**Unmanned survey helicopter**

**Who and why**
- Survey and security crews need live pictures from places with no runway. They want a petrol helicopter that flies itself, and that a pilot can take over by radio.

**Performance**
- Main rotor 1.8 m, the class our pilots know.
- Carries the camera, looking down, and 1 kg more beside it.
- 45 minutes on one tank.
- Electronics: 8.4 V, 40 W, for 1.5 hours.

**Size and handling**
- Dry mass under 15 kg.
- Packs into 2.0 × 0.5 × 0.8 m without tools.
- Takes a 3 g landing undamaged.
- Less than half of the main rotor's once-a-turn shake may reach the computers and the navigation unit.

**Safety**
- The engine stops on command, and also if the control supply fails.
- A pilot can land it after the engine stops.

**Must carry (given units)**
- Camera module: 46 mm diameter, 132 mm long.
- Two PC/104 boards, 96 × 90 mm.
- Navigation unit 99 × 70 × 43 mm; modem 107 × 54 × 24 mm.
- GPS antenna 116 × 74 × 25 mm, with open sky above it apart from the rotor.

**Use**
- Dry weather, 0 to 40 °C, dusty fields.
- Crews repair it on site with hand tools.

**Business**
- 40 a year.
- A premium product: cost matters less than reliability and repair.
- Made by a small machine shop. It lays no composites, and this volume won't pay for hardened injection moulds.

The designer's answer:

**What the limits ask of the engine**

At the mass limit the machine lifts 15 kg dry, 0.75 kg of petrol and 1 kg of payload, about 16.8 kg or 165 N. The 1.8 m disc has 2.54 m², so the induced speed is √(165 / (2 × 1.225 × 2.54)) = 5.1 m/s and the ideal power 850 W. At a rotor efficiency of 0.6 that is 1.4 kW, and about 1.55 kW with the tail. A bought 26 cc two-stroke gives 1.8 kW at 12,000 rpm.

I set the rotor at 1,500 rpm, which needs 8:1. With the tail's share, the mast then carries 1,550 / 157 = 9.9 N m in hover and 11 N m rated.

**One gear stage between engine and mast**

A belt at 8:1 needs a long centre distance to wrap its small pulley. An 11-tooth steel pinion and an 88-tooth acetal gear, module 1, do it in 49.5 mm and run without oil.

The hover tooth load is 9.9 / 0.044 = 225 N. On a 20 mm face with a form factor of 0.4 that is 28 MPa, and 31 MPa at 11 N m. Acetal bears about 32 MPa for long, so heat and shocks at full power eat into its life. An endurance run at 40 °C has to set the gear's hours before release; if they are too few, it needs a wider face.

The pinion hangs below its two 608 bearings. The lower one carries about 240 × 40.5 / 17 = 570 N and lasts a few hundred hours, so it is a service part.

A centrifugal clutch lets the engine idle with the rotor still. A roller freewheel rated at 28.5 N m sits inside the main gear. The tail gear is bolted to the mast above it, so both rotors stay coupled when the engine stops.

**Flat plates hold everything in line**

A welded tube frame would need jigs, and machining after welding. I use two pairs of 3 mm phenolic laminate plates, 32 mm apart above and 84 mm apart below. The narrow pair holds mast, pinions and boom; the wide pair holds engine, landing gear and nose. A router cuts every hole in one setting, and a broken plate is replaced with hand tools. Dowels line up the mast blocks, and slots set the main gear's mesh.

The silencer would scorch laminate. Its rear bolt holds on a stainless strap, 16 × 1.52 mm, over a window in the left plate.

**A head that a pilot can take over**

Three servos at 120° would save levers, but every pulse source would have to mix the three. Here collective, pitch and roll have a servo each, and arms do the mixing. For these servos the switch board only has to choose between the receiver's pulses and the autopilot's. A flybar with paddles steadies the rotor for manual flight.

Each blade weighs about 0.25 kg, centred 0.51 m out, and pulls 0.25 × 0.51 × 157² = 3.1 kN. A 10 mm spindle joins the two grips, and a thrust bearing with a 15 kN static rating takes each pull.

With no composites, the blades are routed spruce. A brass bar in the nose moves the balance forward to 31% of the chord, against flutter. Two aluminium doublers carry the pull into the bolt through 2,900 mm² of glue, at 1.1 MPa. The blades fold a quarter turn by hand.

**Force at each control**

All five servos give 0.7 N m rated and 2 N m peak on 18 mm horns: 39 N and 111 N.

- **Collective.** The arms pass on 39 × 60 / 67 = 35 N at the mast, 99 N peak. A blade's flattening moment is 0.25 kg × (16 mm)² × 157² × sin 14° × cos 14° = 0.4 N m. With gusts and friction I allow 1 N m, which is 31 N at the swashplate for both blades. Its ±10 mm of travel turns the blades ±9° about a hover pitch of 5°.
- **Pitch.** The yoke's 20 mm lever gives 0.78 N m rated. The blades' 31 N on a 21 mm arm asks at most 0.65 N m, here and in roll.
- **Roll.** The bellcrank gives 38.9 × 21.5 / 18 = 46 N on a 31 mm arm, or 1.4 N m.
- **Tail.** The slider gets 39 × 32 / 28.4 = 44 N. At 25° each tail blade asks 10 g × (8 mm)² × 733² × sin 25° × cos 25° = 0.13 N m on an 11 mm arm, so two need about 24 N before friction.
- **Throttle.** Horn and lever are both 18 mm, so the throttle follows the servo one to one.

**Turning the tail a metre away**

A belt would have to run both ways inside the boom's 20.4 mm bore, on small pulleys at high tension. A 7.9 mm aluminium torque tube with mitre gears fits easily. It turns at 7,000 rpm, or 117 Hz. One middle bearing would leave 475 mm spans that whirl at 88 Hz. Two bearings leave 360 mm at most, and 154 Hz.

Rated mast torque needs 11 / 1.088 = 10 N of tail thrust. The 6 mm wide tail gear suits that: 150 / 157 / 0.042 = 23 N in hover, or about 10 MPa. I estimate 49 MPa in its teeth at the full 25° with shocks, so more than 20° is for moments only. A gyro can't time that, so its travel limit must be set to 20°, or the gear widened.

**Balance and quiet for the electronics**

Camera, tank and two boxes sit ahead of the mast. Two 35 Wh packs therefore go 590 mm behind it, under the GPS antenna. They give 70 / 40 = 1.75 hours.

Each main box weighs about 1 kg and stands on four gel isolators of 0.8 N/mm. It swings at √3200 / 2π = 9 Hz and passes 1 / ((25 / 9)² − 1) = 15% of the rotor's 25 Hz. Stiff rubber buffers would put the swing near 25 Hz. The camera is clamped solidly, on rails 19 mm deep, meant to keep the nose's own frequency between once and twice rotor speed. A tap test has to confirm their depth.

**Making 40 a year**

Levers, blocks and gearboxes are milled aluminium; bushes and shafts are turned. Clamps, tail blades and the fan shroud are printed in nylon powder, which needs no mould and allows closed ducts. The boxes are folded sheet. The one-litre tank is rotationally moulded, in a cheap tool. The struts are acetal plate, formed hot.

Engine, servos, bearings, freewheel, mitre gears, ball links and electronics are bought.

**Wires, hoses and stopping**

Each circuit's plugs have their own pin count, so none fits another circuit's socket. Most looms run along the left side, and petrol hoses on the right of the tank. A relay earths the ignition unless the switch board holds it open, so a lost plug or supply stops the engine. A toggle on the right frame does the same by hand.

**Assembly and service**

Bearing blocks, gears and mast go on the right upper plate, and the left plate closes them in. Controls and head follow, then the left lower plate, the engine from below, the right lower plate, boom, landing gear, silencer, nose and boxes. Blades go on last. With the tail gearbox off, the torque tube pulls out aft. Taking the engine out means removing the right lower plate.

**Check against the brief**

- Rotor 1.8 m: met.
- Camera and 1 kg: missed. The lift is there by calculation at 15 °C, but the extra 1 kg has no mount. The centre of gravity moves to about 42 mm ahead of the mast, so heavy loads belong further aft. The brief wants this one beside the camera, so before release the nose needs a mount there on gel isolators, and the boom a removable counterweight where the rear braces meet it. Held stiffly, the load would lower the nose's own frequency toward the rotor's 25 Hz, and a weight at the tail would do the same to the boom. To be tested.
- 45 minutes: 1.55 kW × 0.6 kg/kWh × 0.75 h = 0.70 kg, against 0.75 kg in a brim-full tank. To be tested.
- Electronics for 1.5 hours: 1.75 hours on the packs' nominal capacity. At 0 °C they give less. To be tested.
- Dry mass: estimated at 12.4 kg; a sum of the pieces comes nearer 13.2 kg. Either meets the 15 kg limit, to be weighed.
- Packed size: met, about 1.75 × 0.44 × 0.69 m against 2.0 × 0.5 × 0.8 m, with the flybar fore and aft and the blades folded back.
- 3 g landing: missed. The rear struts hold: 158 N × 163 mm gives at most 37 MPa, and acetal yields near 65. But the side box swings down on to the silencer at about 2 g. Before release a soft stop on the frame, out of the silencer's heat, has to catch the box first, leave it free to swing in flight, and pass a drop test with the computers in.
- Shake: 15% at the boxes' centres by calculation. They also rock at up to about 18 Hz, which passes more to the corners: 1 / ((25 / 18)² − 1) = 108% of what rocks them. So under half isn't shown. The rocking has to be worked out, and the isolators moved level with each box's centre of gravity if too much arrives. To be tested.
- Engine stop: provided by relay and toggle. To be tested.
- Landing without engine: freewheel and −4° of pitch provide for it. To be tested.
- Given units: all carried, with only the rotor above the GPS antenna.
- Dust and heat: the spur gears run open, and need a cover if grit wears them. The side box's vents need a dust filter. At 40 °C, hover at the mass limit takes about 1.62 kW of some 1.66 kW; if that falls short, the engine must be larger. To be tested.
- Site repair: most pieces are held by screws and clamps, but pressed and bonded bearings need the shop. Each machine therefore comes with a spare pinion block, blade grip and boom that have these ready fitted, which costs more stock. Other units with such bearings still go back to the shop. Partly met, until they too come as fitted spares.
- Cost: not costed.

One more limit: roll and pitch together must stay within 12° of swashplate tilt, or the head's links begin to touch. The autopilot and the pilot's transmitter both have to be set to hold that.

The model doesn't have three things yet: the extra payload's mount with its counterweight, and the side box's soft stop and dust filter.

design.py (build123d, millimetres) builds the pieces and their assembly, and ends with product, the parts list, where each made piece names the folder of its shop programs. Its other words: bodies: what moves as one, the first standing still; joins: how the copies of a body hold; joints: a tree, each at 0 in the pose drawn; loops: pins that close a linkage; couples: gears, screws, belts and cables; cables: drawn only; order: each copy with the way it comes from, and how far; show: about six seconds of the product at work; yearly: how many are made in a year; spec: the ratings, loads, sizes and flows of such a product; drives: what moves each axis; tools: tool points with their payload; balances: it walks, flies, swims or balances. Part 1 of 6:

FILE: design.py
"""Unmanned petrol helicopter, 1.8 m rotor. The mast is the z axis, the nose points to -x, the left side is -y."""

import math
from collections import defaultdict
from contextlib import contextmanager
from functools import cache

from build123d import *


UP, DOWN = Vector(0, 0, 1), Vector(0, 0, -1)
AFT, FORE = Vector(1, 0, 0), Vector(-1, 0, 0)
RIGHT, LEFT = Vector(0, 1, 0), Vector(0, -1, 0)
SIDES = (-1, 1)
CUT = Mode.SUBTRACT

# Standard parts
PITCH = {2: 0.4, 2.5: 0.45, 3: 0.5, 4: 0.7, 5: 0.8, 6: 1, 8: 1.25}
CLEAR = {2: 2.4, 3: 3.4, 4: 4.5, 5: 5.5, 6: 6.6}
CAP_HEAD = {2: (3.8, 1.5), 3: (5.5, 2.5), 4: (7, 3), 5: (8.5, 4), 6: (10, 5)}  # ISO 4762: head, key
BUTTON_HEAD = {3: (5.7, 1.65, 2), 4: (7.6, 2.2, 2.5)}  # ISO 7380: head, height, key
LOCK_NUT = {3: (5.5, 2.4, 4), 4: (7, 3.2, 5), 5: (8, 4.7, 6.2), 8: (13, 6.8, 9.2)}  # ISO 10511: flats, thread, height
SHOULDER_SCREW = {4: (3, 7, 7, 3, 2), 6: (5, 9.5, 10, 4.5, 3)}  # ISO 7379, by its shoulder: thread and its length, head and its height, key
WASHER_T, SMALL_WASHER_T = 0.8, 0.5  # ISO 7089 M4, M3
BEARINGS = {"MR83": (3, 8, 3), "684": (4, 9, 4), "685": (5, 11, 5), "696": (6, 15, 5), "688": (8, 16, 5), "608": (8, 22, 7), "6800": (10, 19, 5), "6901": (12, 24, 6), "6805": (25, 37, 7)}
SEATS = {size: (outside - 0.01, width) for size, (_, outside, width) in BEARINGS.items()}  # M7
PRESS = 0.02  # on a diameter, for drawn cups and plain races
BOND = 0.03  # play on a diameter, for retaining compound
BONDED_SEATS = {size: (outside + BOND, width) for size, (_, outside, width) in BEARINGS.items()}
END_FLOAT = 0.1  # so that no screw draws a pair of bearings together through their balls
LEAD = 0.3  # lead-in of every seat and shaft end
SERVO_CASE, SERVO_AXIS, SERVO_EARS, SERVO_EAR_T = (40.4, 20), 10.1, 54.5, 2.5  # standard servo
SERVO_MID = SERVO_AXIS - SERVO_CASE[0] / 2
SERVO_PITCH, SERVO_NOTCH = (49.5, 10), (11.3, 4)  # screws, through the ears' eyelets; place and width of the notch that passes the lead
SERVO_HOLES = [(SERVO_MID + i * SERVO_PITCH[0] / 2, j * SERVO_PITCH[1] / 2) for i in SIDES for j in SIDES]
SERVO_UP, SERVO_DOWN, HORN_TOP, HORN_R = 10, 26.7, 16.5, 18
BALL_D, BALL_STAND, BALL_FLAT, LINK_L, LINK_THREAD = 6, 5, 2.4, 12.5, 7.5  # nylon ball link, M2.5
ROD_D, ROD_GAP = 2.5, 6  # a pushrod ends this far from each ball's centre
HINGED_L, HINGED_HUB = 17, (-1.5, 10.5)  # hinged ball link: centres, ends of its hub
LEVER_T, BUSH_D, BUSH_FLANGE = 5, 4.5, 0.5
BUSH_L = LEVER_T + 0.1
RACE_SEAT, RACE_HUB, RACE_LIP = BONDED_SEATS["MR83"], (11, 8), 6.6  # a ball-raced lever
RACE_SPACER, SHIM_T = (3.1, 4.5, 2), 0.5
DOWEL, DOWEL_PROUD = (3, 8), 2.8
TUBE_PLAY = 0.2  # on a diameter, in the bore of a drawn tube
BUFFER_H, BUFFER_STUD, BUFFER_CAP, BUFFER_SLEEVE = 15, 10, (15, 1.5), (8.5, 11.5)  # gel isolator, M4, at its height under load

# Frames
PLATE_T = 3
UPPER_IN, LOWER_IN = 16, 42  # half the room between the frames
UPPER_OUT, LOWER_OUT = UPPER_IN + PLATE_T, LOWER_IN + PLATE_T
UPPER_OUTLINE = [(-215, 402, 4), (-108, 402, 6), (-74, 451, 10), (46, 451, 4), (46, 402, 3), (90, 402, 4), (94, 425, 6), (178, 425, 6), (186, 452, 6), (151, 509, 6), (28, 550, 3), (22, 540, 4), (-25, 540, 4), (-54, 523, 8), (-80, 521, 6), (-96, 494, 6), (-110, 494, 6), (-170, 484, 4), (-182, 468, 4), (-215, 468, 4)]
LOWER_OUTLINE = [(-197, 262, 4), (94, 262, 4), (94, 306, 6), (87, 320, 6), (87, 416, 4), (-184, 416, 4), (-190, 384, 6)]
FRAME_TIES = [(-175, 409), (-120, 409), (56, 409), (79, 409)]
UPPER_TIE, SUPPLY_HOLE = (102, 445), (113, 460)
SPACER_D, BUFFER_POST_D, SLEEVE_FLATS, TIE_STUD = 9.5, 12.5, 9.525, 20
TAIL_LEAD_CLIPS, THROTTLE_LEAD_CLIPS, SONAR_LEAD_CLIPS = [(-30, 458), (30, 458)], [(-90, 399), (-10, 399)], [(-132, 268), (0, 268)]
GYRO_SHELF, SHELF_SIZE, SHELF_SCREW = (-198, 468), (28, 8), 8
KILL_SWITCH, CUT_OFF_AT, CUT_OFF, CUT_OFF_SCREW = (60, 298), (26, 302), (30, 20, 14), 10  # on the right frame
FRAME_TIE_X, FRAME_TIE_W, PORT_SILL = -107, 8.2, 297  # the tie binds the sonar's leads to the left frame

# Drive train
MODULE, BACKLASH = 1, 0.1
PINION_TEETH, MAIN_TEETH, MAIN_SHIFT = 11, 88, 0.35
TAIL_PINION_TEETH, TAIL_GEAR_TEETH = 18, 84
CRANK_X = -MODULE * (PINION_TEETH + MAIN_TEETH) / 2
TAIL_PINION_X = MODULE * (TAIL_PINION_TEETH + TAIL_GEAR_TEETH) / 2
MAST_D, MAST_FOOT, MAST_TOP = 12, 396, 627
MAST_BLOCK, MAST_BLOCK_SCREW, MAST_BLOCK_DOWEL = (46, 8), 17, 11
LOWER_BLOCK_Z, UPPER_BLOCK_Z = 457, 539  # their open faces
PINION_BLOCK, PINION_BLOCK_SCREW, PINION_BLOCK_LIP = (26, 24), 9, 16
CLUTCH_BLOCK_Z, TAIL_BLOCK_Z = 449, 453
MAIN_GEAR_Z, MAIN_GEAR_T, MAIN_WEB, TAIL_GEAR_Z, TAIL_GEAR_T = 419, 20, 8, 441, 6
MAIN_HUB, TAIL_GEAR_HUB, GEAR_FLANGE_T = (34, 21.5, 51), (24, 15.5, 39), 4  # the wheel's seat, its screws' radius, the flange
FREEWHEEL_Z, FREEWHEEL, FREEWHEEL_FACE = 410, (20, 26, 26), 25
FREEWHEEL_FOOT, FREEWHEEL_BOLT_Z, FREEWHEEL_FLATS = 398, 403, 19
MAST_BOLT_Z, HUB_FLATS = 452.5, 15
COLLAR = (20, 6)
PINION_Z, PINION_T, PINION_SPIGOT, PINION_PILOT, PINION_RELIEF, MESH_SLOT = 418, 22, 9.5, (9, 2), 3.5, 0.8
BELL_Z, BELL_D, BELL_BORE, BELL_DEPTH, BELL_WEB, MAGNET_R = 397, 54, 50, 11.5, 3, 20
CLUTCH_Z, CLUTCH_D, CLUTCH_T, CLUTCH_SCREW_R, CLUTCH_PILOT, SHOE_GAP = 398, 48, 7.5, 10, (12, 3.2), 0.15
PILOT_BEARING_Z = CLUTCH_Z + CLUTCH_PILOT[1]
FAN_Z, FAN_D, FAN_H, FAN_VANES, FAN_HUB = 376, 72, 12, 8, 30
CRANK_PILOT, CRANK_NOSE = (10, 8), 21
ENGINE_Z, ENGINE_BOLT, ENGINE_PLATE_T, ENGINE_SIDE_BOLT = 286, 24, 12, 31
CYLINDER_Z, PORT_X, PORT_Z, EXHAUST_BOLTS = 337, -102, 333, (351, 306)
CRANKCASE_R, BARREL_D, FINS, FIN_SIDE, PLUG_CAP_D, PORT_W = 33, 42, (38, 104), 60, 16, 26  # the fins lie between these distances from the crank
CARB_FACE, CARB_Y, CARB_END, THROTTLE_TOP = 46, 59, 72, 358
SHROUD_Z, SHROUD_R, SHROUD_WALL, SHROUD_GAP, SHROUD_INLET = (344, 391), 40, 1.6, 1.5, 56
SHROUD_SCREWS, SHROUD_LUGS, SHROUD_LUG_T = [(-18, 380), (-91, 378)], [(-4, 366), (-161, 374), (-161, 316)], 2.5
DISC_Z, DISC_D, DISC_H = 242, 104, 14
PULLEY, CORD_GROOVE, CORD_NOTCH, DISC_KEY = (55, 64, 76, 7), 5, 4, (2, 10, 1.2)  # bore, drum, flange, height; DIN 6885 key: side, length, depth in the shaft
MITRE_TEETH, MITRE_BACK, MITRE_FRONT, MITRE_SCREW, MITRE_BORE = 16, 15, 5.75, 12, 6  # module 1, from the apex
FLAT_R = 2.5  # set screw flat on a 6 mm shaft
FRONT_CASE_BACK, FRONT_LOCATOR_X, FRONT_DOWELS, LID_T, LID_SCREW = 47, 35, [(0, -27), (42, -11)], 2, (9.5, 12.5)  # from the gears' apex

# Rotor head: x along the flybar, y along the blades
ROTOR_D, ROTOR_ANGLE, HOVER_PITCH = 1800, -19, 5
SPINDLE_Z, FLYBAR_Z, HUB_FOOT, HEAD_BOLT_Z, SWASH_Z = 668, 639, 610, 619, 564
HUB_BARREL, HUB_BODY, HUB_TOP = (24, 22), (10, 12), 11.5  # diameter and half length; half sizes
HUB_RELIEF = (7.5, 10, 41, 3.5)  # for the mixer rods' upper links: from the mast in x and y, height, corner radius
DAMPER_BORE, DAMPER_CORD, DAMPERS = 15.4, 3, 3
SPINDLE_D, SPINDLE_HALF, SPINDLE_WASHER = 10, 58, (19, 3)
GRIP_START, GRIP_LIP, GRIP_FORK, GRIP_END, BLADE_BOLT = 23.5, 42, 68, 98, 86  # from the mast
GRIP_D, GRIP_FLAT, GRIP_CHEEK, ROOT_T, ARM_SCREWS, ARM_FOOT = 32, 11, 15, 14, (32, 38.5), 5.5
BLADE_PIN, TAIL_PIN, CHEEK_FLANGE = 6, 4, 1  # the blade bolts' plain shoulders
CHEEK_PINCH = 0.1  # the nut springs each cheek of a main grip in by this before the bushes meet
THRUST_BORE, THRUST_OD, THRUST_H, THRUST_HB, THRUST_R, THRUST_BALL, THRUST_N = 10, 24, 9, 11, 0.3, 4.762, 10  # 51100, static rating 15 kN
TAIL_THRUST, THRUST_SHIM_T = (5, 10, 4, 1.2), 1.5  # bore, outside, width, a race's width
PITCH_R, MIXER_PIVOT, MIXER_INPUT, MIXER_Y, MIXER_HUB = 28, 14, 18, 17.5, 10
CHORD, BLADE_T, BLADE_NOSE, BLADE_BUSH = 65, 9, 18, 9
ROOT_R, ROOT_RELIEF = 16.5, (22, 25)  # round the bolt; where the trailing edge starts to widen, and its angle
ROOT_FLAT, DOUBLER = 5.4, (-14, 60, 11)  # half the wood at the root; ends and half width of the plates on it
BALANCE_BAR, BAR_SETBACK, BAR_END, BAR_FLOOR = (660, 4), 6.5, 15, -1  # behind the leading edge, short of the tip
SEESAW = (42, 14, 12)
SEESAW_NECK = 3.5  # each end is square for this length, to pass the mixer rods
FLYBAR_D, PADDLE_R, PADDLE, PADDLE_THREAD, PADDLE_NUT = 4, 207, (105, 50, 9), 24, 16
CAGE_IN, CAGE_OUT, CAGE_T, CAGE_BOSS, CAGE_SCREW, FLYBAR_SPACER = (34, 26.5), (39, 30.5), 6, 10, 31, 2
WASHOUT_BASE, WASHOUT_PIVOT, WASHOUT_IN, WASHOUT_OUT, GUIDE_PIN_Y, GUIDE_PIN_HOLE = (10, 12), 7.5, 15.5, 42.5, 9, 2 + BOND
WASHOUT_ENDS = (-6, 11)
INNER_FLAT, INNER_WAIST, INNER_LUG, INNER_BALL_Z, OUTER_FLAT = 16, 12.7, 7, 10, 26
INNER_R, OUTER_R = INNER_FLAT + BALL_STAND, OUTER_FLAT + BALL_STAND
WASHOUT_LEAN = math.degrees(math.asin((WASHOUT_PIVOT + WASHOUT_IN - INNER_R) / HINGED_L))  # of the links to the swashplate
WASHOUT_Z = SWASH_Z + INNER_BALL_Z + HINGED_L * math.cos(math.radians(WASHOUT_LEAN))
SWASH_BALL, SWASH_RACE = (18, 11), (22, 5)

# Controls
TRAY_Z, TRAY_PIVOT_X, TRAY_NOSE_X, TRAY_LINK_X = 511, -67, -168, -127
TRAY_Y = UPPER_OUT + BUSH_FLANGE
SERVO_PLATE_X, SERVO_PLATE_T, SERVO_PLATE_SCREWS = (-168, -102), 6, (-160, -146, -134, -118)
BELLCRANK_X, BELLCRANK_UP, BELLCRANK_STAND = -18, 21.5, 4
YOKE_T, YOKE_DROP, YOKE_ARM_Y = 8, 20, (-11.5, -6.5)  # its arm hangs square below the trunnions, left of the mast
RADIUS_ARM_L = 38
ROLL_SERVO_X = -146
PITCH_SERVO = (-85, TRAY_Z - YOKE_DROP - HORN_R)  # its rod lies parallel to the collective arms, so that collective hardly tilts the swashplate
COLLECTIVE_SERVO = (TRAY_LINK_X - HORN_R, 440)
THROTTLE_SERVO = (20, THROTTLE_TOP + BALL_STAND - HORN_R)

# Boom and tail
BOOM_Z, BOOM_D, BOOM_WALL, TAIL_X, TAIL_ANGLE, TAIL_ROTOR_D = 492, 22.225, 0.9, 1088, 5, 300
STUB_FLANGE, BOOM_BUSH_FLANGE = 4, 2
STUB_JOURNAL, BOOM_BUSH_WAIST = 25, (17.2, 6, 18.5)  # over a stub's two bearings; diameter and ends of the waist that clears the boom's locating screws
BOOM_END = MITRE_BACK + STUB_FLANGE + BOOM_BUSH_FLANGE  # from each pair's apex
BOOM_SEAT, BOOM_PILOT = 22.35, 22.1  # room for the drawn tube; the bush's turned flange, which centres the gear
DRIVE_HEX, DRIVE_SOCKET, DRIVE_FLOAT = 5, 8, 0.5  # the torque tube's sliding ends
BOOM_X0, BOOM_X1 = TAIL_PINION_X + BOOM_END, TAIL_X - BOOM_END
TUBE_D, TUBE_WALL, CARRIERS_X = 7.938, 0.9, (400, 760)  # torque tube
BOOM_CLAMP_X, BOOM_CLAMP, BOOM_BOLTS = 124, 40, (12, 14.5)
TAIL_ROD_DROP, GUIDES_X, GUIDE_EYE = 30, (340, 453, 730, 921), (15.5, 4)
TAIL_SERVO = (158, BOOM_Z - TAIL_ROD_DROP - HORN_R)
CASE_HALF, CASE_FRONT, CASE_BACK, CASE_LUG, CASE_CAVITY, CASE_FLOOR = 15, -63, 16, 19, 22, -9
PINCH, LOCATOR_X, COVER_T, COVER_SCREWS = (-52, 15), -27, 7, (11.5, 11)
TAIL_CRANK, TAIL_CRANK_Z = (-28, 32), -19.5  # the bellcrank's pivot, and its post's underside
FORK_R, FORK_TIE = 28.4, 10.5  # from that pivot to the slider's balls, whose arc straddles the shaft, and to the fork's spacer
TAIL_YOKE_Y, TAIL_YOKE_T, TAIL_HUB_D = 46, 7, 12
TAIL_ROTOR_Y = TAIL_YOKE_Y + HINGED_L
TAIL_GRIP, TAIL_GRIP_D, TAIL_GRIP_FLAT, TAIL_BALL_R, TAIL_BOLT, TAIL_ROOT_T, TAIL_BUSH = (7, 17, 30, 49), 16, 7.5, 14.5, 42, 6, 6  # start, outer bearing, fork, end
TAIL_LINK_T = TAIL_GRIP_FLAT + BALL_STAND
SLIDER_LUG = 15
FIN_OUTLINE = [(-120, 2, 6), (-49, 69, 20), (-28, 75, 20), (-6, 75, 2), (-36, 17, 10), (-36, -14, 30), (15, -182, 3), (-18, -184, 18)]
FIN_T = 3
BRACE_ANGLE, BRACE_EYE, BRACE_EYE_T, BRACE_SOCKET = 2.75, 14, 4, 20
DARK_BRACE_D, BRIGHT_BRACE_D = 9.525, 9.525
BRACE_CLAMP_X, BRACE_DROP, AMPLIFIER_AT, LOOM_TIES = 786, 17, 162, {"Bright brace": (345,), "Dark brace": (265, 420)}  # the last two along the left braces
GPS_X, GPS_SADDLE, GPS_SCREW_Y, GPS_LEAD_Y = 590, 42, 24, -15
POD_X, POD_HALF, POD_Z, POD_SPINE, POD_WALL = (-80, 66), 59.5, (-11, 13.5), 19, 2.5  # from the boom's axis under the antenna
POD_SCREWS, POD_OUTLET = [(x, side * 15) for x in (-68, 62) for side in SIDES], (25, 2)
COMPUTER_PACK, SERVO_PACK = (134, 37, 19), (58, 51, 15)  # four 18650 cells, four AA cells
AERIAL = (116, 74, 25)

# Landing gear
SKID_Y, SKID_Z, SKID_D, SKID_WALL = 205, 16, 14.287, 1.2
SKID_X, SKID_HALF, SKID_R, SKID_ANGLE, SKID_TIP = -50, 250, 70, 38, 42
STRUTS_X, STRUT_TOP, STRUT_T, STRUT_R, STRUT_ANGLE, STRUT_W = (-183, 80), 250, 10, 50, 70, (46, 33)
STRUT_END, FOOT_SCREW, FOOT_CHEEK, FOOT_L, FOOT_KEEL, FOOT_KEEL_T = 8, 19, 8, 43, 10, 4
STRUT_BAR, STRUT_BAR_SCREW, STRUT_BAR_Z, STRUT_BOLT_Y = (24, 24), 7, 268, 33
SLEEVES_X, SLEEVE = (-224, 125), (32, 35)
_leg, _mid = math.radians(STRUT_ANGLE), STRUT_R + STRUT_T / 2
LEG_L = (STRUT_TOP - STRUT_T / 2 - _mid * (1 - math.cos(_leg)) - SKID_Z) / math.sin(_leg)  # shoulder to the skid's axis
STRUT_FLAT = SKID_Y - _mid * math.sin(_leg) - LEG_L * math.cos(_leg)
DARK_FOOT, BRIGHT_FOOT = (STRUTS_X[1] + STRUT_BAR_SCREW, STRUT_BAR_Z), (87, 298)

# Silencer and fuel
CAN_X, CAN_Y, CAN_Z, CAN_D, CAN_WALL, CAN_CAP = (-155, 133), -85, 337, 50.8, 1.2, 3
CAN_STAY_X, BAFFLE_X, CAN_SLEEVE, HEADER, FLANGE_T, EXHAUST_GASKET_T = 8, 66, (9.525, 2, 66), (19.05, 1.6, 28), 4, 0.8
STAY_W, STAY_HOLES, STAY_WINDOW = 16, [(50, CAN_Z), (64, CAN_Z)], (-3, 40, 11)  # the silencer's rear stay; ends and half height of the frame's window behind it
OUTLET_D, OUTLET_WALL, OUTLET_DROP, OUTLET_IN, OUTLET_R, OUTLET_ANGLE, OUTLET_TIP = 14.287, 1.2, 6, 25, 40, 40, 36
TANK_X, TANK, TANK_R, TANK_WALL, TANK_NECK, TANK_GAP, TANK_PAD_T = -302, (152, 92, 88), 18, 3, (48, 19), 18, 24
TANK_CAP, TANK_TIES_X, NECK_PITCH, CAP_RELIEF = (58, 24, 10), (-308, -250), 2, 5
CAP_PORTS, BANJO_BARB = (14, 0, -14), (18, 5)  # vent, filler and feed, above the cap's middle; the barb's tip, out and up
FILLER_AT, VENT_AT, NIPPLE_THREAD = (-222, 49), (-238, 51), 6  # in the tray

# Nose, boxes and camera
RAIL_X, RAIL_TOP, RAIL = (-424, -114), 388, (6.35, 19.05)  # so deep that the nose rings between once and twice the rotor's 25 Hz
RAIL_BOLTS_X, TRAY_SCREWS_X, NOSE_TRAY, NOSE_BAR = (-182, -152, -122), (-402, -330, -212), (-424, -202, 58), (20, 12.7)
NOSE_BAR_SCREWS = (5, 15)
RAIL_Y, RAIL_Z = LOWER_IN - RAIL[0] / 2, RAIL_TOP - RAIL[1] / 2
TANK_Z = RAIL_TOP - TANK_GAP - TANK[2] / 2
SHEET_T, SHEET_R, BOX_GAP, POST_D = 1.52, 1.6, 0.3, 7.938
# A box is two folded channels on four posts: length, width and height; half the posts' pitch
NOSE_BOX, NOSE_POSTS, NOSE_BOX_X = (149, 110, 70), (66, 46.5), -328
SIDE_BOX, SIDE_POSTS, SIDE_BOX_AT = (210, 100, 56), (88, 36), (-17, 425)
BELLY_BOX, BELLY_POSTS = (104, 90, 72), (42.5, 33)
NOSE_BOX_Z = RAIL_TOP + PLATE_T + BUFFER_H
PLUGS_X, PLUG_Z, PLUG_HOLE = {"autopilot": -48, "navigation": -16, "swashplate": 16, "engine": 48}, 13, 12.2
PINS = {"computer supply": 2, "servo supply": 3, "charger": 4, "engine": 5, "navigation": 6, "autopilot": 7, "swashplate": 9}  # no plug fits another's socket
BOARD, BOARD_T, BOARD_HOLES, BOARD_Y, STANDOFF = (96, 60), 1.6, (44, 26), -4, (4.2, 8)
NAV_UNIT, NAV_X, NAV_SCREWS = (99, 70, 43), -17, (30, 20)
MODEM, MODEM_AT, MODEM_SCREWS = (107, 54, 24), (4, 3), (40, 18)
COMPUTER, COMPUTER_STAND = (96, 90), 14  # the bus pins reach 10.5 below the board
COMPUTER_HOLES = [(-42.86, -40), (-42.86, 40), (42.86, -36.2), (42.86, 37.46)]  # PC/104
LOOM_PINS = 19
LOOM_SOCKET, PACK_SOCKET, GROMMET_AT, BELLY_SOCKET = (22, 30), (2, 30), (-24, 30), (0, 20)  # places in the covers' end walls
CHARGE_SOCKET, SUPPLY_SOCKET, POWER_SWITCH, AERIAL_AT = (-30, 34), (22, 53), (-20, 39), (10, 12)  # one in the nose box's front wall, three in its rear wall
GROMMET, SMALL_GROMMET = (16, 12, 21, 2), (5, 3, 8, 1.5)  # hole, bore, flange and its thickness
SMALL_TOGGLE, LARGE_TOGGLE = ((13.2, 7.9, 9.7), 4.2, (6, 9), (3, 10.5)), ((29, 19, 20), 8, (12, 12), (6, 17.5))  # case, terminals, bush, lever
VENT_D, VENT_PITCH = 5, 10
CAMERA_AT, CAMERA_LEAN, CAMERA_D, CAMERA_L, CAMERA_BORE, CAMERA_BAND = (-468, 345), 5, 56, 144, 53, (15, 22)
CAMERA_CAP, CAMERA_FOOT_Y, WINDOW, WINDOW_LIP = 4, 13, (52, 2), 50.8
SONAR_AT, SONAR, SONAR_BOLT_Y = (3, 189), (36, 62), 10


# ---------------------------------------------------------------- features

def outline(*corners):
    """A face with corners (x, y) or (x, y, radius)."""
    with BuildSketch() as face:
        Polygon(*[corner[:2] for corner in corners], align=None)
        for corner in corners:
            if len(corner) > 2:
                fillet(face.vertices().sort_by_distance(corner[:2])[0], corner[2])
    return face.sketch


def bar(a, b, width):
    """A round-ended bar between two centres."""
    a, b = Vector(a), Vector(b)
    with BuildSketch() as face:
        with Locations((a + b) / 2):
            SlotCenterToCenter((b - a).length, width, rotation=math.degrees(math.atan2(b.Y - a.Y, b.X - a.X)))
    return face.sketch


def eased(*corners, lead=LEAD, sharp=None):
    """A turned profile of (radius, z), counter-clockwise, with a chamfer on each square outer corner but the sharp one."""
    profile = []
    for before, corner, after in zip(corners[-1:] + corners[:-1], corners, corners[1:] + corners[:1]):
        back, ahead = Vector(before) - Vector(corner), Vector(after) - Vector(corner)
        square = abs(back.dot(ahead)) < 1e-6 and back.cross(ahead).Z < 0
        if square and corner != sharp and corner[0] > 0 and min(back.length, ahead.length) > 2 * lead + 0.19:
            profile += [tuple(Vector(corner) + way.normalized() * lead)[:2] for way in (back, ahead)]
        else:
            profile.append(corner)
    return profile


def ring(bore, outside, z0, z1, lead=LEAD):
    return eased((bore / 2, z0), (outside / 2, z0), (outside / 2, z1), (bore / 2, z1), lead=lead)


def turn(profile, at=(0, 0, 0), along=UP, mode=Mode.ADD):
    """Revolves a profile of (radius, z) about an axis."""
    frame = Plane(at, z_dir=along)
    with BuildSketch(Plane(at, x_dir=frame.x_dir, z_dir=-frame.y_dir)) as section:
        Polygon(*profile, align=None)
    revolve(section.sketch, Axis(at, along), mode=mode)


def peg(at, along, d, length, mode=Mode.ADD):
    add(Solid.make_cylinder(d / 2, length, Plane(at, z_dir=along)), mode=mode)


def block(xs, ys, zs, mode=Mode.ADD):
    low, size = [min(span) for span in (xs, ys, zs)], [abs(span[1] - span[0]) for span in (xs, ys, zs)]
    add(Solid.make_box(*size, Plane(low)), mode=mode)


def drill(at, along, d, depth):
    peg(at, along, d, depth, CUT)


def seat(at, along, d, depth):
    """A reamed or bored hole with its lead-in."""
    turn([(0, 0), (d / 2 + LEAD, 0), (d / 2, LEAD), (d / 2, depth), (0, depth)], at, along, CUT)


def tap(at, along, d, depth):
    """A blind thread; its core hole runs three pitches further."""
    drill(at, along, d, depth)
    drill(at, along, d - PITCH[d], depth + 3 * PITCH[d])


def hexagon(at, along, flats, length, mode=Mode.ADD):
    with BuildSketch(Plane(at, z_dir=along)) as section:
        RegularPolygon(flats / 2, 6, major_radius=False)
    extrude(section.sketch, amount=length, dir=along, mode=mode)


def turned(profile):
    with BuildPart() as piece:
        turn(profile)
    return piece.part


def tube(d, wall, length):
    with BuildPart() as piece:
        with BuildSketch():
            Circle(d / 2)
            Circle(d / 2 - wall, mode=CUT)
        extrude(amount=length)
    return piece.part


def polar(r, degrees):
    return (r * math.cos(math.radians(degrees)), r * math.sin(math.radians(degrees)))


def corners(half_x, half_y):
    return [(i * half_x, j * half_y) for i in SIDES for j in SIDES]


def tooth_half_angle(teeth, r, shift=0):
    """Half the angle that an involute tooth of 20 degrees takes up at radius r."""
    pressure, pitch_r = math.radians(20), MODULE * teeth / 2
    roll = math.acos(min(pitch_r * math.cos(pressure) / r, 1))
    thickness = MODULE * (math.pi / 2 + 2 * shift * math.tan(pressure)) - BACKLASH
    return math.degrees(thickness / (2 * pitch_r) + math.tan(pressure) - pressure - math.tan(roll) + roll)


def gear_tip(teeth, shift=0):
    return MODULE * (teeth + 2 + 2 * shift)


def gear_face(teeth, shift=0):
    """A spur gear's outline, with a tooth on +x."""
    tip = gear_tip(teeth, shift) / 2
    root = tip - 2.25 * MODULE
    radii = [root + (tip - root) * k / 5 for k in range(6)]
    step = 360 / teeth
    rising, falling = ([Vector(polar(r, way * tooth_half_angle(teeth, r, shift))) for r in radii] for way in SIDES)
    tooth = [
        Edge.make_spline(rising),
        Edge.make_three_point_arc(rising[-1], (tip, 0), falling[-1]),
        Edge.make_spline(falling[::-1]),
        Edge.make_three_point_arc(falling[0], polar(root, step / 2), rising[0].rotate(Axis.Z, step)),
    ]
    return Face(Wire([edge.rotate(Axis.Z, k * step) for k in range(teeth) for edge in tooth]))


def aerofoil(x, nose, chord, thickness, edge=1):
    """A symmetric four-digit section across X, its nose at y = nose, with a blunt trailing edge."""
    stations = [1 - math.cos(math.pi * k / 24) for k in range(13)]
    half = [5 * thickness * (0.2969 * s ** 0.5 - 0.126 * s - 0.3516 * s ** 2 + 0.2843 * s ** 3 - 0.1036 * s ** 4) + s * edge / 2 for s in stations]
    upper, lower = ([Vector(x, nose - chord * s, way * h) for s, h in zip(stations, half)] for way in (1, -1))
    skin = Edge.make_spline(upper[::-1] + lower[1:], parameters=list(range(25)))
    return Wire([skin, Edge.make_line(lower[-1], upper[-1])])


def wing(*sections):
    """Straight-ruled skin through sections (x, nose, chord, thickness)."""
    add(Solid.make_loft([aerofoil(*section) for section in sections], ruled=True))


# ---------------------------------------------------------------- frames
# Plates lie flat as they are routed: x as in the product, y the product's height.

def servo_cutout(x, y):
    """Window, lead notch and ear holes of a standard servo whose output stands at (x, y)."""
    with BuildSketch() as face:
        with Locations((x + SERVO_MID, y)):
            RectangleRounded(SERVO_CASE[0] + 1.2, SERVO_CASE[1] + 1.2, 1.7)
        with Locations((x + SERVO_NOTCH[0], y)):
            Circle(SERVO_NOTCH[1] / 2)
        with Locations(*[(x + u, y + v) for u, v in SERVO_HOLES]):
            Circle(CLEAR[3] / 2)
    return face.sketch


MAST_BLOCK_HOLES = [(s * MAST_BLOCK_SCREW, z) for z in (LOWER_BLOCK_Z + MAST_BLOCK[1] / 2, UPPER_BLOCK_Z - MAST_BLOCK[1] / 2) for s in SIDES]
CLUTCH_BLOCK_HOLES = [(CRANK_X + s * PINION_BLOCK_SCREW, CLUTCH_BLOCK_Z + PINION_BLOCK[1] / 2) for s in SIDES]
TAIL_BLOCK_HOLES = [(TAIL_PINION_X + s * PINION_BLOCK_SCREW, TAIL_BLOCK_Z + PINION_BLOCK[1] / 2) for s in SIDES]
SHELF_HOLES = [(GYRO_SHELF[0] + s * SHELF_SCREW, GYRO_SHELF[1] - SHELF_SIZE[1] / 2 - 1) for s in SIDES]
DOWEL_HOLES = [(MAST_BLOCK_DOWEL, z) for _, z in MAST_BLOCK_HOLES[::2]] + [(TAIL_PINION_X + x, BOOM_Z + z) for x, z in FRONT_DOWELS]
BOOM_LOCATOR = (TAIL_PINION_X + FRONT_LOCATOR_X, BOOM_Z)
CUT_OFF_HOLES = [(CUT_OFF_AT[0] + s * CUT_OFF_SCREW, CUT_OFF_AT[1]) for s in SIDES]
BOOM_HOLES = [(BOOM_CLAMP_X + u, BOOM_Z + v) for u, v in corners(*BOOM_BOLTS)]
BOX_HOLES_HIGH, BOX_HOLES_LOW = ([(SIDE_BOX_AT[0] + s * SIDE_POSTS[0], SIDE_BOX_AT[1] + level * SIDE_POSTS[1]) for s in SIDES] for level in (1, -1))
STRUT_BAR_HOLES = [(x + s * STRUT_BAR_SCREW, STRUT_BAR_Z) for x in STRUTS_X for s in SIDES]
ENGINE_HOLES = [(CRANK_X + s * ENGINE_SIDE_BOLT, ENGINE_Z - ENGINE_PLATE_T / 2) for s in SIDES]
RAIL_HOLES = [(x, RAIL_Z) for x in RAIL_BOLTS_X]


def upper_frame(window, servos, more_holes=()):
    with BuildPart() as frame:
        with BuildSketch():
            add(outline(*UPPER_OUTLINE))
            add(outline(*window, (20, 494, 5), (20, 528, 5), (-12, 528, 5)), mode=CUT)  # the yoke's trunnion travels here
            with Locations(*MAST_BLOCK_HOLES, *TAIL_BLOCK_HOLES, *SHELF_HOLES, *BOOM_HOLES, BOOM_LOCATOR, (TRAY_PIVOT_X, TRAY_Z)):
                Circle(CLEAR[3] / 2, mode=CUT)
            with Locations(*DOWEL_HOLES):
                Circle(DOWEL[0] / 2, mode=CUT)
            with Locations(SUPPLY_HOLE):
                Circle(CLEAR[6] / 2, mode=CUT)
            with Locations(*CLUTCH_BLOCK_HOLES):  # slots set the main gear's mesh
                SlotCenterToCenter(MESH_SLOT, CLEAR[3], mode=CUT)
            with Locations(*FRAME_TIES, UPPER_TIE, *more_holes):
                Circle(CLEAR[4] / 2, mode=CUT)
            for servo in servos:
                add(servo_cutout(*servo), mode=CUT)
        extrude(amount=PLATE_T)
    return frame.part


def make_upper_frame_left():
    return upper_frame([(-20, 508, 5), (-20, 475, 5), (11, 475, 5)], [TAIL_SERVO], BOX_HOLES_HIGH)


def make_upper_frame_right():
    return upper_frame([(-12, 494, 5)], [PITCH_SERVO, COLLECTIVE_SERVO], [(TAIL_SERVO[0], BOOM_Z - TAIL_ROD_DROP)])  # the last lets a key reach the tail servo's ball


def lower_frame(windows, servos=(), m4=(), holes=()):
    with BuildPart() as frame:
        with BuildSketch():
            add(outline(*LOWER_OUTLINE))
            for window in windows:
                add(outline(*window), mode=CUT)
            with Locations(*SHROUD_SCREWS):
                Circle(CLEAR[3] / 2, mode=CUT)
            with Locations(*[(-178, z) for z in range(312, 360, 9)]):  # spare holes, for cable ties
                Circle(CLEAR[3] / 2, mode=CUT)
            with Locations(*FRAME_TIES, *STRUT_BAR_HOLES, *RAIL_HOLES, BRIGHT_FOOT, *m4):
                Circle(CLEAR[4] / 2, mode=CUT)
            with Locations(*ENGINE_HOLES):  # the engine follows the pinion
                SlotCenterToCenter(MESH_SLOT, CLEAR[5], mode=CUT)
            for hole, d in holes:
                with Locations(hole):
                    Circle(d / 2, mode=CUT)
            for servo in servos:
                add(servo_cutout(*servo), mode=CUT)
        extrude(amount=PLATE_T)
    return frame.part


def make_lower_frame_left():
    """One window passes the exhaust flange and the cooling air; the other keeps the laminate off the hot end of the silencer's stay."""
    front, rear, half = STAY_WINDOW
    port = [(-150, 326, 8), (PORT_X - 16, 326, 4), (PORT_X - 16, PORT_SILL, 8), (PORT_X + 16, PORT_SILL, 8), (PORT_X + 16, 326, 4), (-20, 326, 8), (-20, 364, 8), (-150, 364, 8)]
    stay = [(front, CAN_Z - half, 8), (rear, CAN_Z - half, 8), (rear, CAN_Z + half, 8), (front, CAN_Z + half, 8)]
    return lower_frame([port, stay], m4=BOX_HOLES_LOW + STAY_HOLES)


def make_lower_frame_right():
    return lower_frame([[(-150, 296, 8), (-60, 296, 8), (-60, 368, 8), (-150, 368, 8)]], [THROTTLE_SERVO], holes=[(KILL_SWITCH, 6.2)] + [(hole, CLEAR[3]) for hole in CUT_OFF_HOLES])


def post(length, thread, d=SPACER_D, depth=12):
    """A round spacer, tapped from both ends."""
    with BuildPart() as piece:
        turn(ring(0, d, 0, length))
        if length < 2 * depth + 12:
            drill((0, 0, 0), UP, thread, length)
        else:
            tap((0, 0, 0), UP, thread, depth)
            tap((0, 0, length), DOWN, thread, depth)
    return piece.part


def make_frame_spacer():
    return post(2 * UPPER_IN, 4)


def make_tray_axle():
    return post(2 * UPPER_IN, 3, POST_D, 8)


def make_frame_sleeve():
    """Screws on to a stud in the spacer and clamps the upper frame; the lower frame's screw goes into its other end."""
    with BuildPart() as sleeve:
        hexagon((0, 0, 0), UP, SLEEVE_FLATS, LOWER_IN - UPPER_OUT)
        Hole(4 / 2)
    return sleeve.part


def make_buffer_post():
    return post(LOWER_OUT - UPPER_OUT, 4, BUFFER_POST_D)


def make_servo_nut_plate():
    with BuildPart() as plate:
        with BuildSketch():
            SlotCenterToCenter(SERVO_PITCH[1], 7, rotation=90)
            with GridLocations(0, SERVO_PITCH[1], 1, 2):
                Circle(3 / 2, mode=CUT)
        extrude(amount=4)
    return plate.part


def make_gyro_shelf():
    length, thickness = SHELF_SIZE
    with BuildPart() as shelf:
        block((-length / 2, length / 2), (-UPPER_IN, UPPER_IN), (-thickness - 1, 0))
        for x, y in corners(SHELF_SCREW, UPPER_IN):
            tap((x, y, -thickness / 2 - 1), (0, -y, 0), 3, 8)
    return shelf.part


# ---------------------------------------------------------------- drive train

def dowel_holes(x, z):
    """In both faces of a block that stands between the upper frames."""
    for side in SIDES:
        drill((x, side * UPPER_IN, z), (0, -side, 0), DOWEL[0] + BOND, DOWEL[1] - DOWEL_PROUD + 0.8)


def make_mast_block():
    """The bearing goes in from z = 0 against a lip."""
    length, thickness = MAST_BLOCK
    outside, width = SEATS["6901"]
    with BuildPart() as piece:
        with BuildSketch():
            RectangleRounded(length, 2 * UPPER_IN, 2)
        extrude(amount=thickness)
        seat((0, 0, 0), UP, outside, width)
        drill((0, 0, 0), UP, 20, thickness)
        for x, y in corners(MAST_BLOCK_SCREW, UPPER_IN):
            tap((x, y, thickness / 2), (0, -y, 0), 3, 8)
        dowel_holes(MAST_BLOCK_DOWEL, thickness / 2)
    return piece.part


def make_pinion_block():
    length, height = PINION_BLOCK
    outside, width = SEATS["608"]
    with BuildPart() as piece:
        block((-length / 2, length / 2), (-UPPER_IN, UPPER_IN), (0, height))
        seat((0, 0, 0), UP, outside, width)
        seat((0, 0, height), DOWN, outside, width)
        drill((0, 0, 0), UP, PINION_BLOCK_LIP, height)
        for x, y in corners(PINION_BLOCK_SCREW, UPPER_IN):
            tap((x, y, height / 2), (0, -y, 0), 3, 8)
        drill((-length / 2, 0, height / 2), AFT, 3, length / 2)  # speed sensor
    return piece.part


def boom_socket(face, way):
    """In a gearbox whose apex is the origin: room for the tube, a seat for the bush's flange, and a way in for the gear."""
    seat(way * face, -way, BOOM_SEAT, face - BOOM_END + 0.2)
    drill(way * face, -way, BOOM_PILOT + 0.03, face - BOOM_END + BOOM_BUSH_FLANGE)
    drill(way * face, -way, 19, face)


def make_front_gearbox():
    """Carries the tail pinion and the boom's nose, so that it locates both mitre gears, and keeps them in grease."""
    half, foot, top = PINION_BLOCK[0] / 2, TAIL_BLOCK_Z - BOOM_Z, CASE_HALF
    with BuildPart() as case:
        with BuildSketch(Plane.XZ):
            add(outline((-half, foot, 1), (half, foot, 1), (half, -top, 7), (FRONT_CASE_BACK, -top, 1), (FRONT_CASE_BACK, top, 1), (-half, top)))
        extrude(amount=UPPER_IN, both=True)
        boom_socket(FRONT_CASE_BACK, AFT)
        seat((0, 0, top), DOWN, CASE_CAVITY, top + MITRE_BACK)
        drill((0, 0, -MITRE_BACK), DOWN, *SEATS["688"])
        seat((0, 0, foot), UP, *SEATS["688"])
        drill((0, 0, foot), UP, 12.5, PINION_BLOCK[1])
        drill((2, 0, -MITRE_SCREW), LEFT, 5, UPPER_IN)  # passes the gear's set screw and the grease; the frame shuts it
        drill((FRONT_LOCATOR_X, -UPPER_IN, 0), RIGHT, 3, 2 * UPPER_IN)
        for x, y in corners(PINION_BLOCK_SCREW, UPPER_IN):
            tap((x, y, foot + PINION_BLOCK[1] / 2), (0, -y, 0), 3, 8)
        for x, z in FRONT_DOWELS:
            dowel_holes(x, z)
        for side in SIDES:
            tap((side * LID_SCREW[0], side * LID_SCREW[1], top), DOWN, 3, 7)
    return case.part


def make_front_gearbox_lid():
    with BuildPart() as lid:
        with BuildSketch():
            RectangleRounded(PINION_BLOCK[0], 2 * UPPER_IN - 0.4, 2)
            with Locations(*[(side * LID_SCREW[0], side * LID_SCREW[1]) for side in SIDES]):
                Circle(CLEAR[3] / 2, mode=CUT)
        extrude(amount=LID_T)
        peg((0, 0, 0), DOWN, CASE_CAVITY - 0.04, 3)
    return lid.part


MAST_PROFILE = ring(0, MAST_D, 0, MAST_TOP - MAST_FOOT, 0.7)


def make_mast():
    with BuildPart() as mast:
        turn(MAST_PROFILE)
        drill((0, -MAST_D, MAST_BOLT_Z - MAST_FOOT), RIGHT, 3.1, 2 * MAST_D)
        for z in (FREEWHEEL_BOLT_Z, HEAD_BOLT_Z):
            drill((0, -MAST_D, z - MAST_FOOT), RIGHT, 4.1, 2 * MAST_D)
    return mast.part


COLLAR_PROFILE = eased((MAST_D / 2 + 0.01, 0), (7.8, 0), (7.8, 0.5), (COLLAR[0] / 2, 0.5), (COLLAR[0] / 2, COLLAR[1]), (MAST_D / 2 + 0.01, COLLAR[1]))
COLLAR_SCREW = (COLLAR[1] + 0.5) / 2


def make_mast_collar():
    with BuildPart() as collar:
        turn(COLLAR_PROFILE)
        drill((0, -COLLAR[0], COLLAR_SCREW), RIGHT, 3, 2 * COLLAR[0])
    return collar.part


def wheel_blank(teeth, shift, thickness, web, hub, hole):
    """An acetal wheel with its lightening holes, before hobbing."""
    with BuildPart() as wheel:
        with BuildSketch():
            Circle(gear_tip(teeth, shift) / 2)
            Circle(hub[0] / 2, mode=CUT)
            with PolarLocations(hub[1], 4, 45):
                Circle(CLEAR[3] / 2, mode=CUT)
            with PolarLocations(34.5 - hole / 2, 8):
                Circle(hole / 2, mode=CUT)
        extrude(amount=thickness)
        if web < thickness:
            drill((0, 0, web), UP, 75, thickness)
    return wheel.part


def hobbed(blank, teeth, shift, width):
    """Cuts the tooth gaps into a blank, from z = 0 up."""
    with BuildPart() as gear:
        add(blank)
        rim = Face(Wire.make_circle(gear_tip(teeth, shift)), [gear_face(teeth, shift).outer_wire()])
        extrude(rim, amount=width, dir=UP, mode=CUT, clean=False)
    return gear.part


MAIN_WHEEL = (MAIN_TEETH, -MAIN_SHIFT, MAIN_GEAR_T, MAIN_WEB, MAIN_HUB, 8)
TAIL_WHEEL = (TAIL_GEAR_TEETH, 0, TAIL_GEAR_T, TAIL_GEAR_T, TAIL_GEAR_HUB, 12)


def make_main_gear():
    return hobbed(wheel_blank(*MAIN_WHEEL), *MAIN_WHEEL[:3])


def make_tail_drive_gear():
    return hobbed(wheel_blank(*TAIL_WHEEL), *TAIL_WHEEL[:3])


def gear_hub(profile, screw_r):
    """z = 0 is the face that the wheel lies on."""
    with BuildPart() as hub:
        turn(profile)
        with PolarLocations(screw_r, 4, 45):
            Hole(3 / 2)
    return hub.part


_seat, _flange, _foot = MAIN_HUB[0] / 2 - 0.02, MAIN_HUB[2] / 2, -GEAR_FLANGE_T
_low, _high = FREEWHEEL_Z - MAIN_GEAR_Z, FREEWHEEL_Z + FREEWHEEL[2] - MAIN_GEAR_Z
FREEWHEEL_HUB_PROFILE = eased((FREEWHEEL[1] / 2 - PRESS / 2, _low), (_seat, _low), (_seat, _foot), (_flange, _foot), (_flange, 0), (_seat, 0), (_seat, _high), (FREEWHEEL[1] / 2 - PRESS / 2, _high))
_seat, _flange, _high = TAIL_GEAR_HUB[0] / 2 - 0.02, TAIL_GEAR_HUB[2] / 2, LOWER_BLOCK_Z - TAIL_GEAR_Z
TAIL_GEAR_HUB_PROFILE = eased((MAST_D / 2 + 0.01, _foot), (_flange, _foot), (_flange, 0), (_seat, 0), (_seat, TAIL_GEAR_T), (10, TAIL_GEAR_T), (10, _high - 0.5), (7.8, _high - 0.5), (7.8, _high), (MAST_D / 2 + 0.01, _high))


def make_freewheel_hub():
    """Steel, bored N6, to back the freewheel's drawn cup."""
    return gear_hub(FREEWHEEL_HUB_PROFILE, MAIN_HUB[1])


_bore, _low = MAST_D / 2 + 0.01, FREEWHEEL_FOOT - FREEWHEEL_Z
FREEWHEEL_SLEEVE_PROFILE = eased((_bore, _low), (FREEWHEEL_FACE / 2, _low), (FREEWHEEL_FACE / 2, -END_FLOAT), (FREEWHEEL[0] / 2, -END_FLOAT), (FREEWHEEL[0] / 2, FREEWHEEL[2]), (_bore, FREEWHEEL[2]))


def make_freewheel_sleeve():
    """The rollers' hardened race, bolted across the mast; z = 0 is the freewheel's lower face."""
    with BuildPart() as sleeve:
        turn(FREEWHEEL_SLEEVE_PROFILE)
        for side in SIDES:
            block((-15, 15), (side * FREEWHEEL_FLATS / 2, side * 15), (-20, -2), CUT)
        drill((0, -15, FREEWHEEL_BOLT_Z - FREEWHEEL_Z), RIGHT, 4.1, 30)
    return sleeve.part


def make_tail_gear_hub():
    with BuildPart() as hub:
        add(gear_hub(TAIL_GEAR_HUB_PROFILE, TAIL_GEAR_HUB[1]))
        for side in SIDES:
            block((-12, 12), (side * HUB_FLATS / 2, side * 12), (TAIL_GEAR_T + 1, 20), CUT)
        drill((0, -12, MAST_BOLT_Z - TAIL_GEAR_Z), RIGHT, 3.1, 24)
    return hub.part


def make_thrust_washer():
    return tube(FREEWHEEL_FACE, (FREEWHEEL_FACE - MAST_D - 0.1) / 2, TAIL_GEAR_Z - GEAR_FLANGE_T - FREEWHEEL_Z - FREEWHEEL[2])


_tip, _shoulder = gear_tip(PINION_TEETH, MAIN_SHIFT) / 2, CLUTCH_BLOCK_Z - PINION_Z
PINION_TOP, _pin, _pilot = _shoulder + PINION_BLOCK[1] + END_FLOAT, PILOT_BEARING_Z - PINION_Z, BEARINGS["684"][0] / 2
PINION_PROFILE = eased((0, _pin), (_pilot, _pin), (_pilot, -PINION_SPIGOT), (3.3, -PINION_SPIGOT), (4, 0.7 - PINION_SPIGOT), (4, -PINION_RELIEF), (3.3, -PINION_RELIEF), (3.3, -PINION_PILOT[1]), (PINION_PILOT[0] / 2 - 0.01, -PINION_PILOT[1]), (PINION_PILOT[0] / 2 - 0.01, 0), (_tip, 0), (_tip, PINION_T), (4.55, PINION_T), (4.55, _shoulder), (4, _shoulder), (4, PINION_TOP), (0, PINION_TOP), sharp=(PINION_PILOT[0] / 2 - 0.01, -PINION_PILOT[1]))


def make_clutch_pinion():
    """Its pilot centres the bell, and the drive tightens its M8x1 spigot; the pin below centres the clutch. The journal is k5."""
    with BuildPart() as pinion:
        add(hobbed(turned(PINION_PROFILE), PINION_TEETH, MAIN_SHIFT, PINION_T))
        tap((0, 0, PINION_TOP), DOWN, 4, 9)
    return pinion.part


TAIL_PINION_Z, TAIL_PINION_T = TAIL_GEAR_Z - 1, TAIL_GEAR_T + 2
_tip, _shoulder = gear_tip(TAIL_PINION_TEETH) / 2, TAIL_BLOCK_Z - TAIL_PINION_Z
_step, _top = _shoulder + PINION_BLOCK[1] - 0.2, BOOM_Z - MITRE_FRONT - 0.25 - TAIL_PINION_Z
TAIL_PINION_PROFILE = eased((0, 0), (_tip, 0), (_tip, TAIL_PINION_T), (5.2, TAIL_PINION_T), (5.2, _shoulder), (4, _shoulder), (4, _step), (MITRE_BORE / 2 - 0.01, _step), (MITRE_BORE / 2 - 0.01, _top), (0, _top))


def screw_flat(z):
    """A flat on +x of a 6 mm shaft, for a set screw at z."""
    block((FLAT_R, 5), (-4, 4), (z - 2, z + 2), CUT)

def make_tail_pinion():
    """The journal is k5."""
    with BuildPart() as pinion:
        add(hobbed(turned(TAIL_PINION_PROFILE), TAIL_PINION_TEETH, 0, TAIL_PINION_T))
        screw_flat(BOOM_Z - MITRE_SCREW - TAIL_PINION_Z)
    return pinion.part


BELL_THREAD_TOP = PINION_Z - BELL_Z - PINION_PILOT[1] - 0.3
_web, _high, _low, _seat = BELL_DEPTH + BELL_WEB, PINION_Z - BELL_Z, BELL_THREAD_TOP, PINION_PILOT[0] / 2
BELL_PROFILE = eased((BELL_BORE / 2, 0), (BELL_D / 2, 0), (BELL_D / 2, _web), (7, _web), (7, _high), (_seat, _high), (_seat, _low), (4, _low), (4, BELL_DEPTH), (BELL_BORE / 2, BELL_DEPTH))


def make_clutch_bell():
    with BuildPart() as bell:
        turn(BELL_PROFILE)
        for side in SIDES:
            drill((side * MAGNET_R, 0, BELL_DEPTH + BELL_WEB), DOWN, 4.1, 2)  # speed magnet and its counterweight
            drill((0, side * 15, BELL_DEPTH), UP, 4.1, BELL_WEB)  # for a pin spanner
    return bell.part


def make_clutch_liner():
    return turned(ring(CLUTCH_D, BELL_BORE - 0.06, 0, BELL_DEPTH))


def make_clutch():
    """One piece with two shoes. At idle they clear the liner; at speed each swings out about the neck beside its root hole."""
    slot_r, slot_w, sweep = 16.2, 4.4, 145
    with BuildPart() as clutch:
        with BuildSketch():
            Circle(CLUTCH_D / 2 - SHOE_GAP)
            with PolarLocations(CLUTCH_SCREW_R, 2):
                Circle(CLEAR[4] / 2, mode=CUT)
            for start in (15, 195):
                SlotArc(Edge.make_circle(slot_r, start_angle=start, end_angle=start + sweep), slot_w, mode=CUT)
                add(bar(polar(slot_r, start + sweep), polar(CLUTCH_D, start + sweep), slot_w), mode=CUT)
                with Locations(polar(slot_r + 2.9, start)):
                    Circle(3, mode=CUT)
        extrude(amount=CLUTCH_T)
        seat((0, 0, CLUTCH_T), DOWN, SEATS["684"][0], CLUTCH_T)
        seat((0, 0, 0), UP, *CLUTCH_PILOT)
    return clutch.part


_high = CLUTCH_Z - FAN_Z
FAN_PROFILE = eased((4, CRANK_PILOT[1] + 0.5), (CRANK_PILOT[0] / 2, CRANK_PILOT[1] + 0.5), (CRANK_PILOT[0] / 2, 0), (FAN_D / 2, 0), (FAN_D / 2, FAN_H), (FAN_HUB / 2, FAN_H), (FAN_HUB / 2, _high), (CLUTCH_PILOT[0] / 2 - 0.02, _high), (CLUTCH_PILOT[0] / 2 - 0.02, _high + 3), (4, _high + 3))


def make_fan():
    """Eight backswept vanes on a disc; the hub is centred by the crankshaft's pilot, and screws on to its nose, M8x1."""
    with BuildPart() as fan:
        turn(FAN_PROFILE)
        with BuildSketch(Plane.XY.offset(2)):
            Circle(FAN_D)
            Circle(FAN_HUB / 2, mode=CUT)
            with PolarLocations(0, FAN_VANES):
                add(bar((23.2, 0), polar(FAN_D / 2 - 1.6, -14), 2), mode=CUT)
        extrude(amount=FAN_H, mode=CUT)
        for side in SIDES:
            tap((side * CLUTCH_SCREW_R, 0, CLUTCH_Z - FAN_Z), DOWN, 4, 10)
    return fan.part


def fan_shroud(side):
    """Half of a closed housing. Air comes in round the bell, gathers in the chamber round fan and crankcase, and can leave only down through the fins."""
    (floor, roof), wall, gap = SHROUD_Z, SHROUD_WALL, SHROUD_GAP
    duct, nose, throat, skirt, port = FIN_SIDE / 2 + gap, -FINS[1] - gap, gap - FINS[0], CYLINDER_Z - FIN_SIDE / 2, PORT_X - CRANK_X
    with BuildPart() as shroud:
        for grow, mode in ((wall, Mode.ADD), (0, CUT)):
            x, y = polar(SHROUD_R + grow, 102)
            flank = [(x, y), (port + 8, duct + grow), (nose - grow, duct + grow)]
            with BuildSketch(Plane.XY.offset(floor + wall - grow)):
                with BuildLine():
                    Polyline(*flank, *[(u, -v) for u, v in flank[::-1]])
                    ThreePointArc((x, -y), (SHROUD_R + grow, 0), (x, y))
                make_face()
            extrude(amount=roof - floor - 2 * (wall - grow), dir=UP, mode=mode)
            block((nose - grow, throat), (-duct - grow, duct + grow), (skirt, floor + 5), mode)
            if mode == Mode.ADD:
                for x, z in SHROUD_SCREWS:
                    peg((x - CRANK_X, -LOWER_IN, z), RIGHT, 8, 2 * LOWER_IN)
                for x, z in SHROUD_LUGS:
                    peg((x - CRANK_X, -8, z), RIGHT, 11, 8 + SHROUD_LUG_T)
        drill((0, 0, roof), DOWN, SHROUD_INLET, wall)
        drill((0, 0, floor), UP, 2 * CRANKCASE_R + 1, wall)
        drill((0, 0, CYLINDER_Z), FORE, BARREL_D + 2 * gap, FINS[0])
        drill((throat, 0, CYLINDER_Z), FORE, PLUG_CAP_D + 1, FINS[1])
        drill((port, 0, CYLINDER_Z), RIGHT, PORT_W + 1, LOWER_IN)
        block((port - PORT_W / 2 - 3, throat), (0, -LOWER_IN), (skirt, EXHAUST_BOLTS[0] + 11), CUT)
        block((-200, 200), (0, -side * 50), (0, roof), CUT)
        for x, z in SHROUD_SCREWS:
            drill((x - CRANK_X, side * LOWER_IN, z), (0, -side, 0), 2.3, 7.5)
        for x, z in SHROUD_LUGS:
            drill((x - CRANK_X, 0, z), (0, side, 0), 2.3 if side < 0 else 3.2, 8)
    return shroud.part


def make_fan_shroud_left():
    return fan_shroud(-1)


def make_fan_shroud_right():
    return fan_shroud(1)


def make_engine_plate():
    with BuildPart() as plate:
        with BuildSketch():
            RectangleRounded(2 * LOWER_IN, 2 * LOWER_IN, 3)
            with Locations(*corners(ENGINE_BOLT, ENGINE_BOLT)):
                Circle(CLEAR[5] / 2, mode=CUT)
        extrude(amount=-ENGINE_PLATE_T)
        seat((0, 0, 0), DOWN, 52.1, ENGINE_PLATE_T)  # centres the magneto housing
        for x, y in corners(ENGINE_SIDE_BOLT, LOWER_IN):
            tap((x, y, -ENGINE_PLATE_T / 2), (0, -y, 0), 5, 10)
        for side in SIDES:
            tap((LOWER_IN, side * SONAR_BOLT_Y, -ENGINE_PLATE_T / 2), FORE, 4, 9)
    return plate.part


_bore, _drum, _flange = (d / 2 for d in PULLEY[:3])
DISC_PROFILE = eased((4.01, -DISC_H), (9, -DISC_H), (17, -5), (DISC_D / 2, -3), (DISC_D / 2, 0), (_drum, 0), (_drum, CORD_GROOVE), (_flange, CORD_GROOVE), (_flange, PULLEY[3]), (_bore, PULLEY[3]), (_bore, 0), (4.01, 0), sharp=(_flange, CORD_GROOVE))
KEY_FLOOR = 4 - DISC_KEY[2]
KEYWAY_TOP = KEY_FLOOR + DISC_KEY[0] + 0.2


def make_starter_disc():
    """Keyed to the crankshaft. The starting cord's knot hooks into a notch of the pulley on top, and the cord is pulled out sideways between the struts."""
    with BuildPart() as disc:
        turn(DISC_PROFILE)
        block((0, KEYWAY_TOP), (-DISC_KEY[0] / 2, DISC_KEY[0] / 2), (-DISC_H, 0), CUT)
        with BuildSketch(Plane.XY.offset(CORD_GROOVE)):
            with PolarLocations(0, 2):
                add(bar((PULLEY[1] / 2 + CORD_NOTCH / 2 + 0.5, 0), (PULLEY[2], 0), CORD_NOTCH))
        extrude(amount=PULLEY[3], mode=CUT)
    return disc.part


# ---------------------------------------------------------------- landing gear

def leg_plane(side):
    """At a skid's axis: x along the skid, z up the strut's leg."""
    lean = math.radians(STRUT_ANGLE)
    return Plane((0, side * SKID_Y, SKID_Z), x_dir=(side, 0, 0), z_dir=(0, -side * math.cos(lean), math.sin(lean)))


def make_strut():
    """Cut flat and formed hot into an arch."""
    wide, narrow = (w / 2 for w in STRUT_W)
    radius, top = STRUT_R + STRUT_T / 2, STRUT_TOP - STRUT_T / 2
    with BuildPart() as strut:
        block((-wide, wide), (-STRUT_FLAT, STRUT_FLAT), (top - STRUT_T / 2, STRUT_TOP))
        for side in SIDES:
            with BuildSketch(Plane.XZ.offset(-side * STRUT_FLAT)):
                with Locations((0, top)):
                    Rectangle(2 * wide, STRUT_T)
            revolve(axis=Axis((0, side * STRUT_FLAT, top - radius), (-side, 0, 0)), revolution_arc=STRUT_ANGLE)
            leg = leg_plane(side)
            with BuildSketch(Plane(leg.origin, x_dir=leg.x_dir, z_dir=-leg.y_dir)):
                Polygon((-narrow, STRUT_END), (narrow, STRUT_END), (wide, LEG_L), (-wide, LEG_L), align=None)
                with Locations((0, FOOT_SCREW)):
                    Circle(7.5 / 2, mode=CUT)
            extrude(amount=STRUT_T / 2, both=True)
            drill((0, side * STRUT_BOLT_Y, STRUT_TOP), DOWN, CLEAR[4], STRUT_T)
    return strut.part


def make_strut_bar():
    length, height = STRUT_BAR
    with BuildPart() as piece:
        with BuildSketch(Plane.YZ):
            add(outline((-LOWER_IN, 0), (LOWER_IN, 0), (LOWER_IN, height), (27, height), (22, 7, 8), (-22, 7, 8), (-27, height), (-LOWER_IN, height)))
        extrude(amount=length / 2, both=True)
        for side in SIDES:
            tap((0, side * STRUT_BOLT_Y, 0), UP, 4, 11)
        for x, y in corners(STRUT_BAR_SCREW, LOWER_IN):
            tap((x, y, STRUT_BAR_Z - STRUT_TOP), (0, -y, 0), 4, 10)
    return piece.part
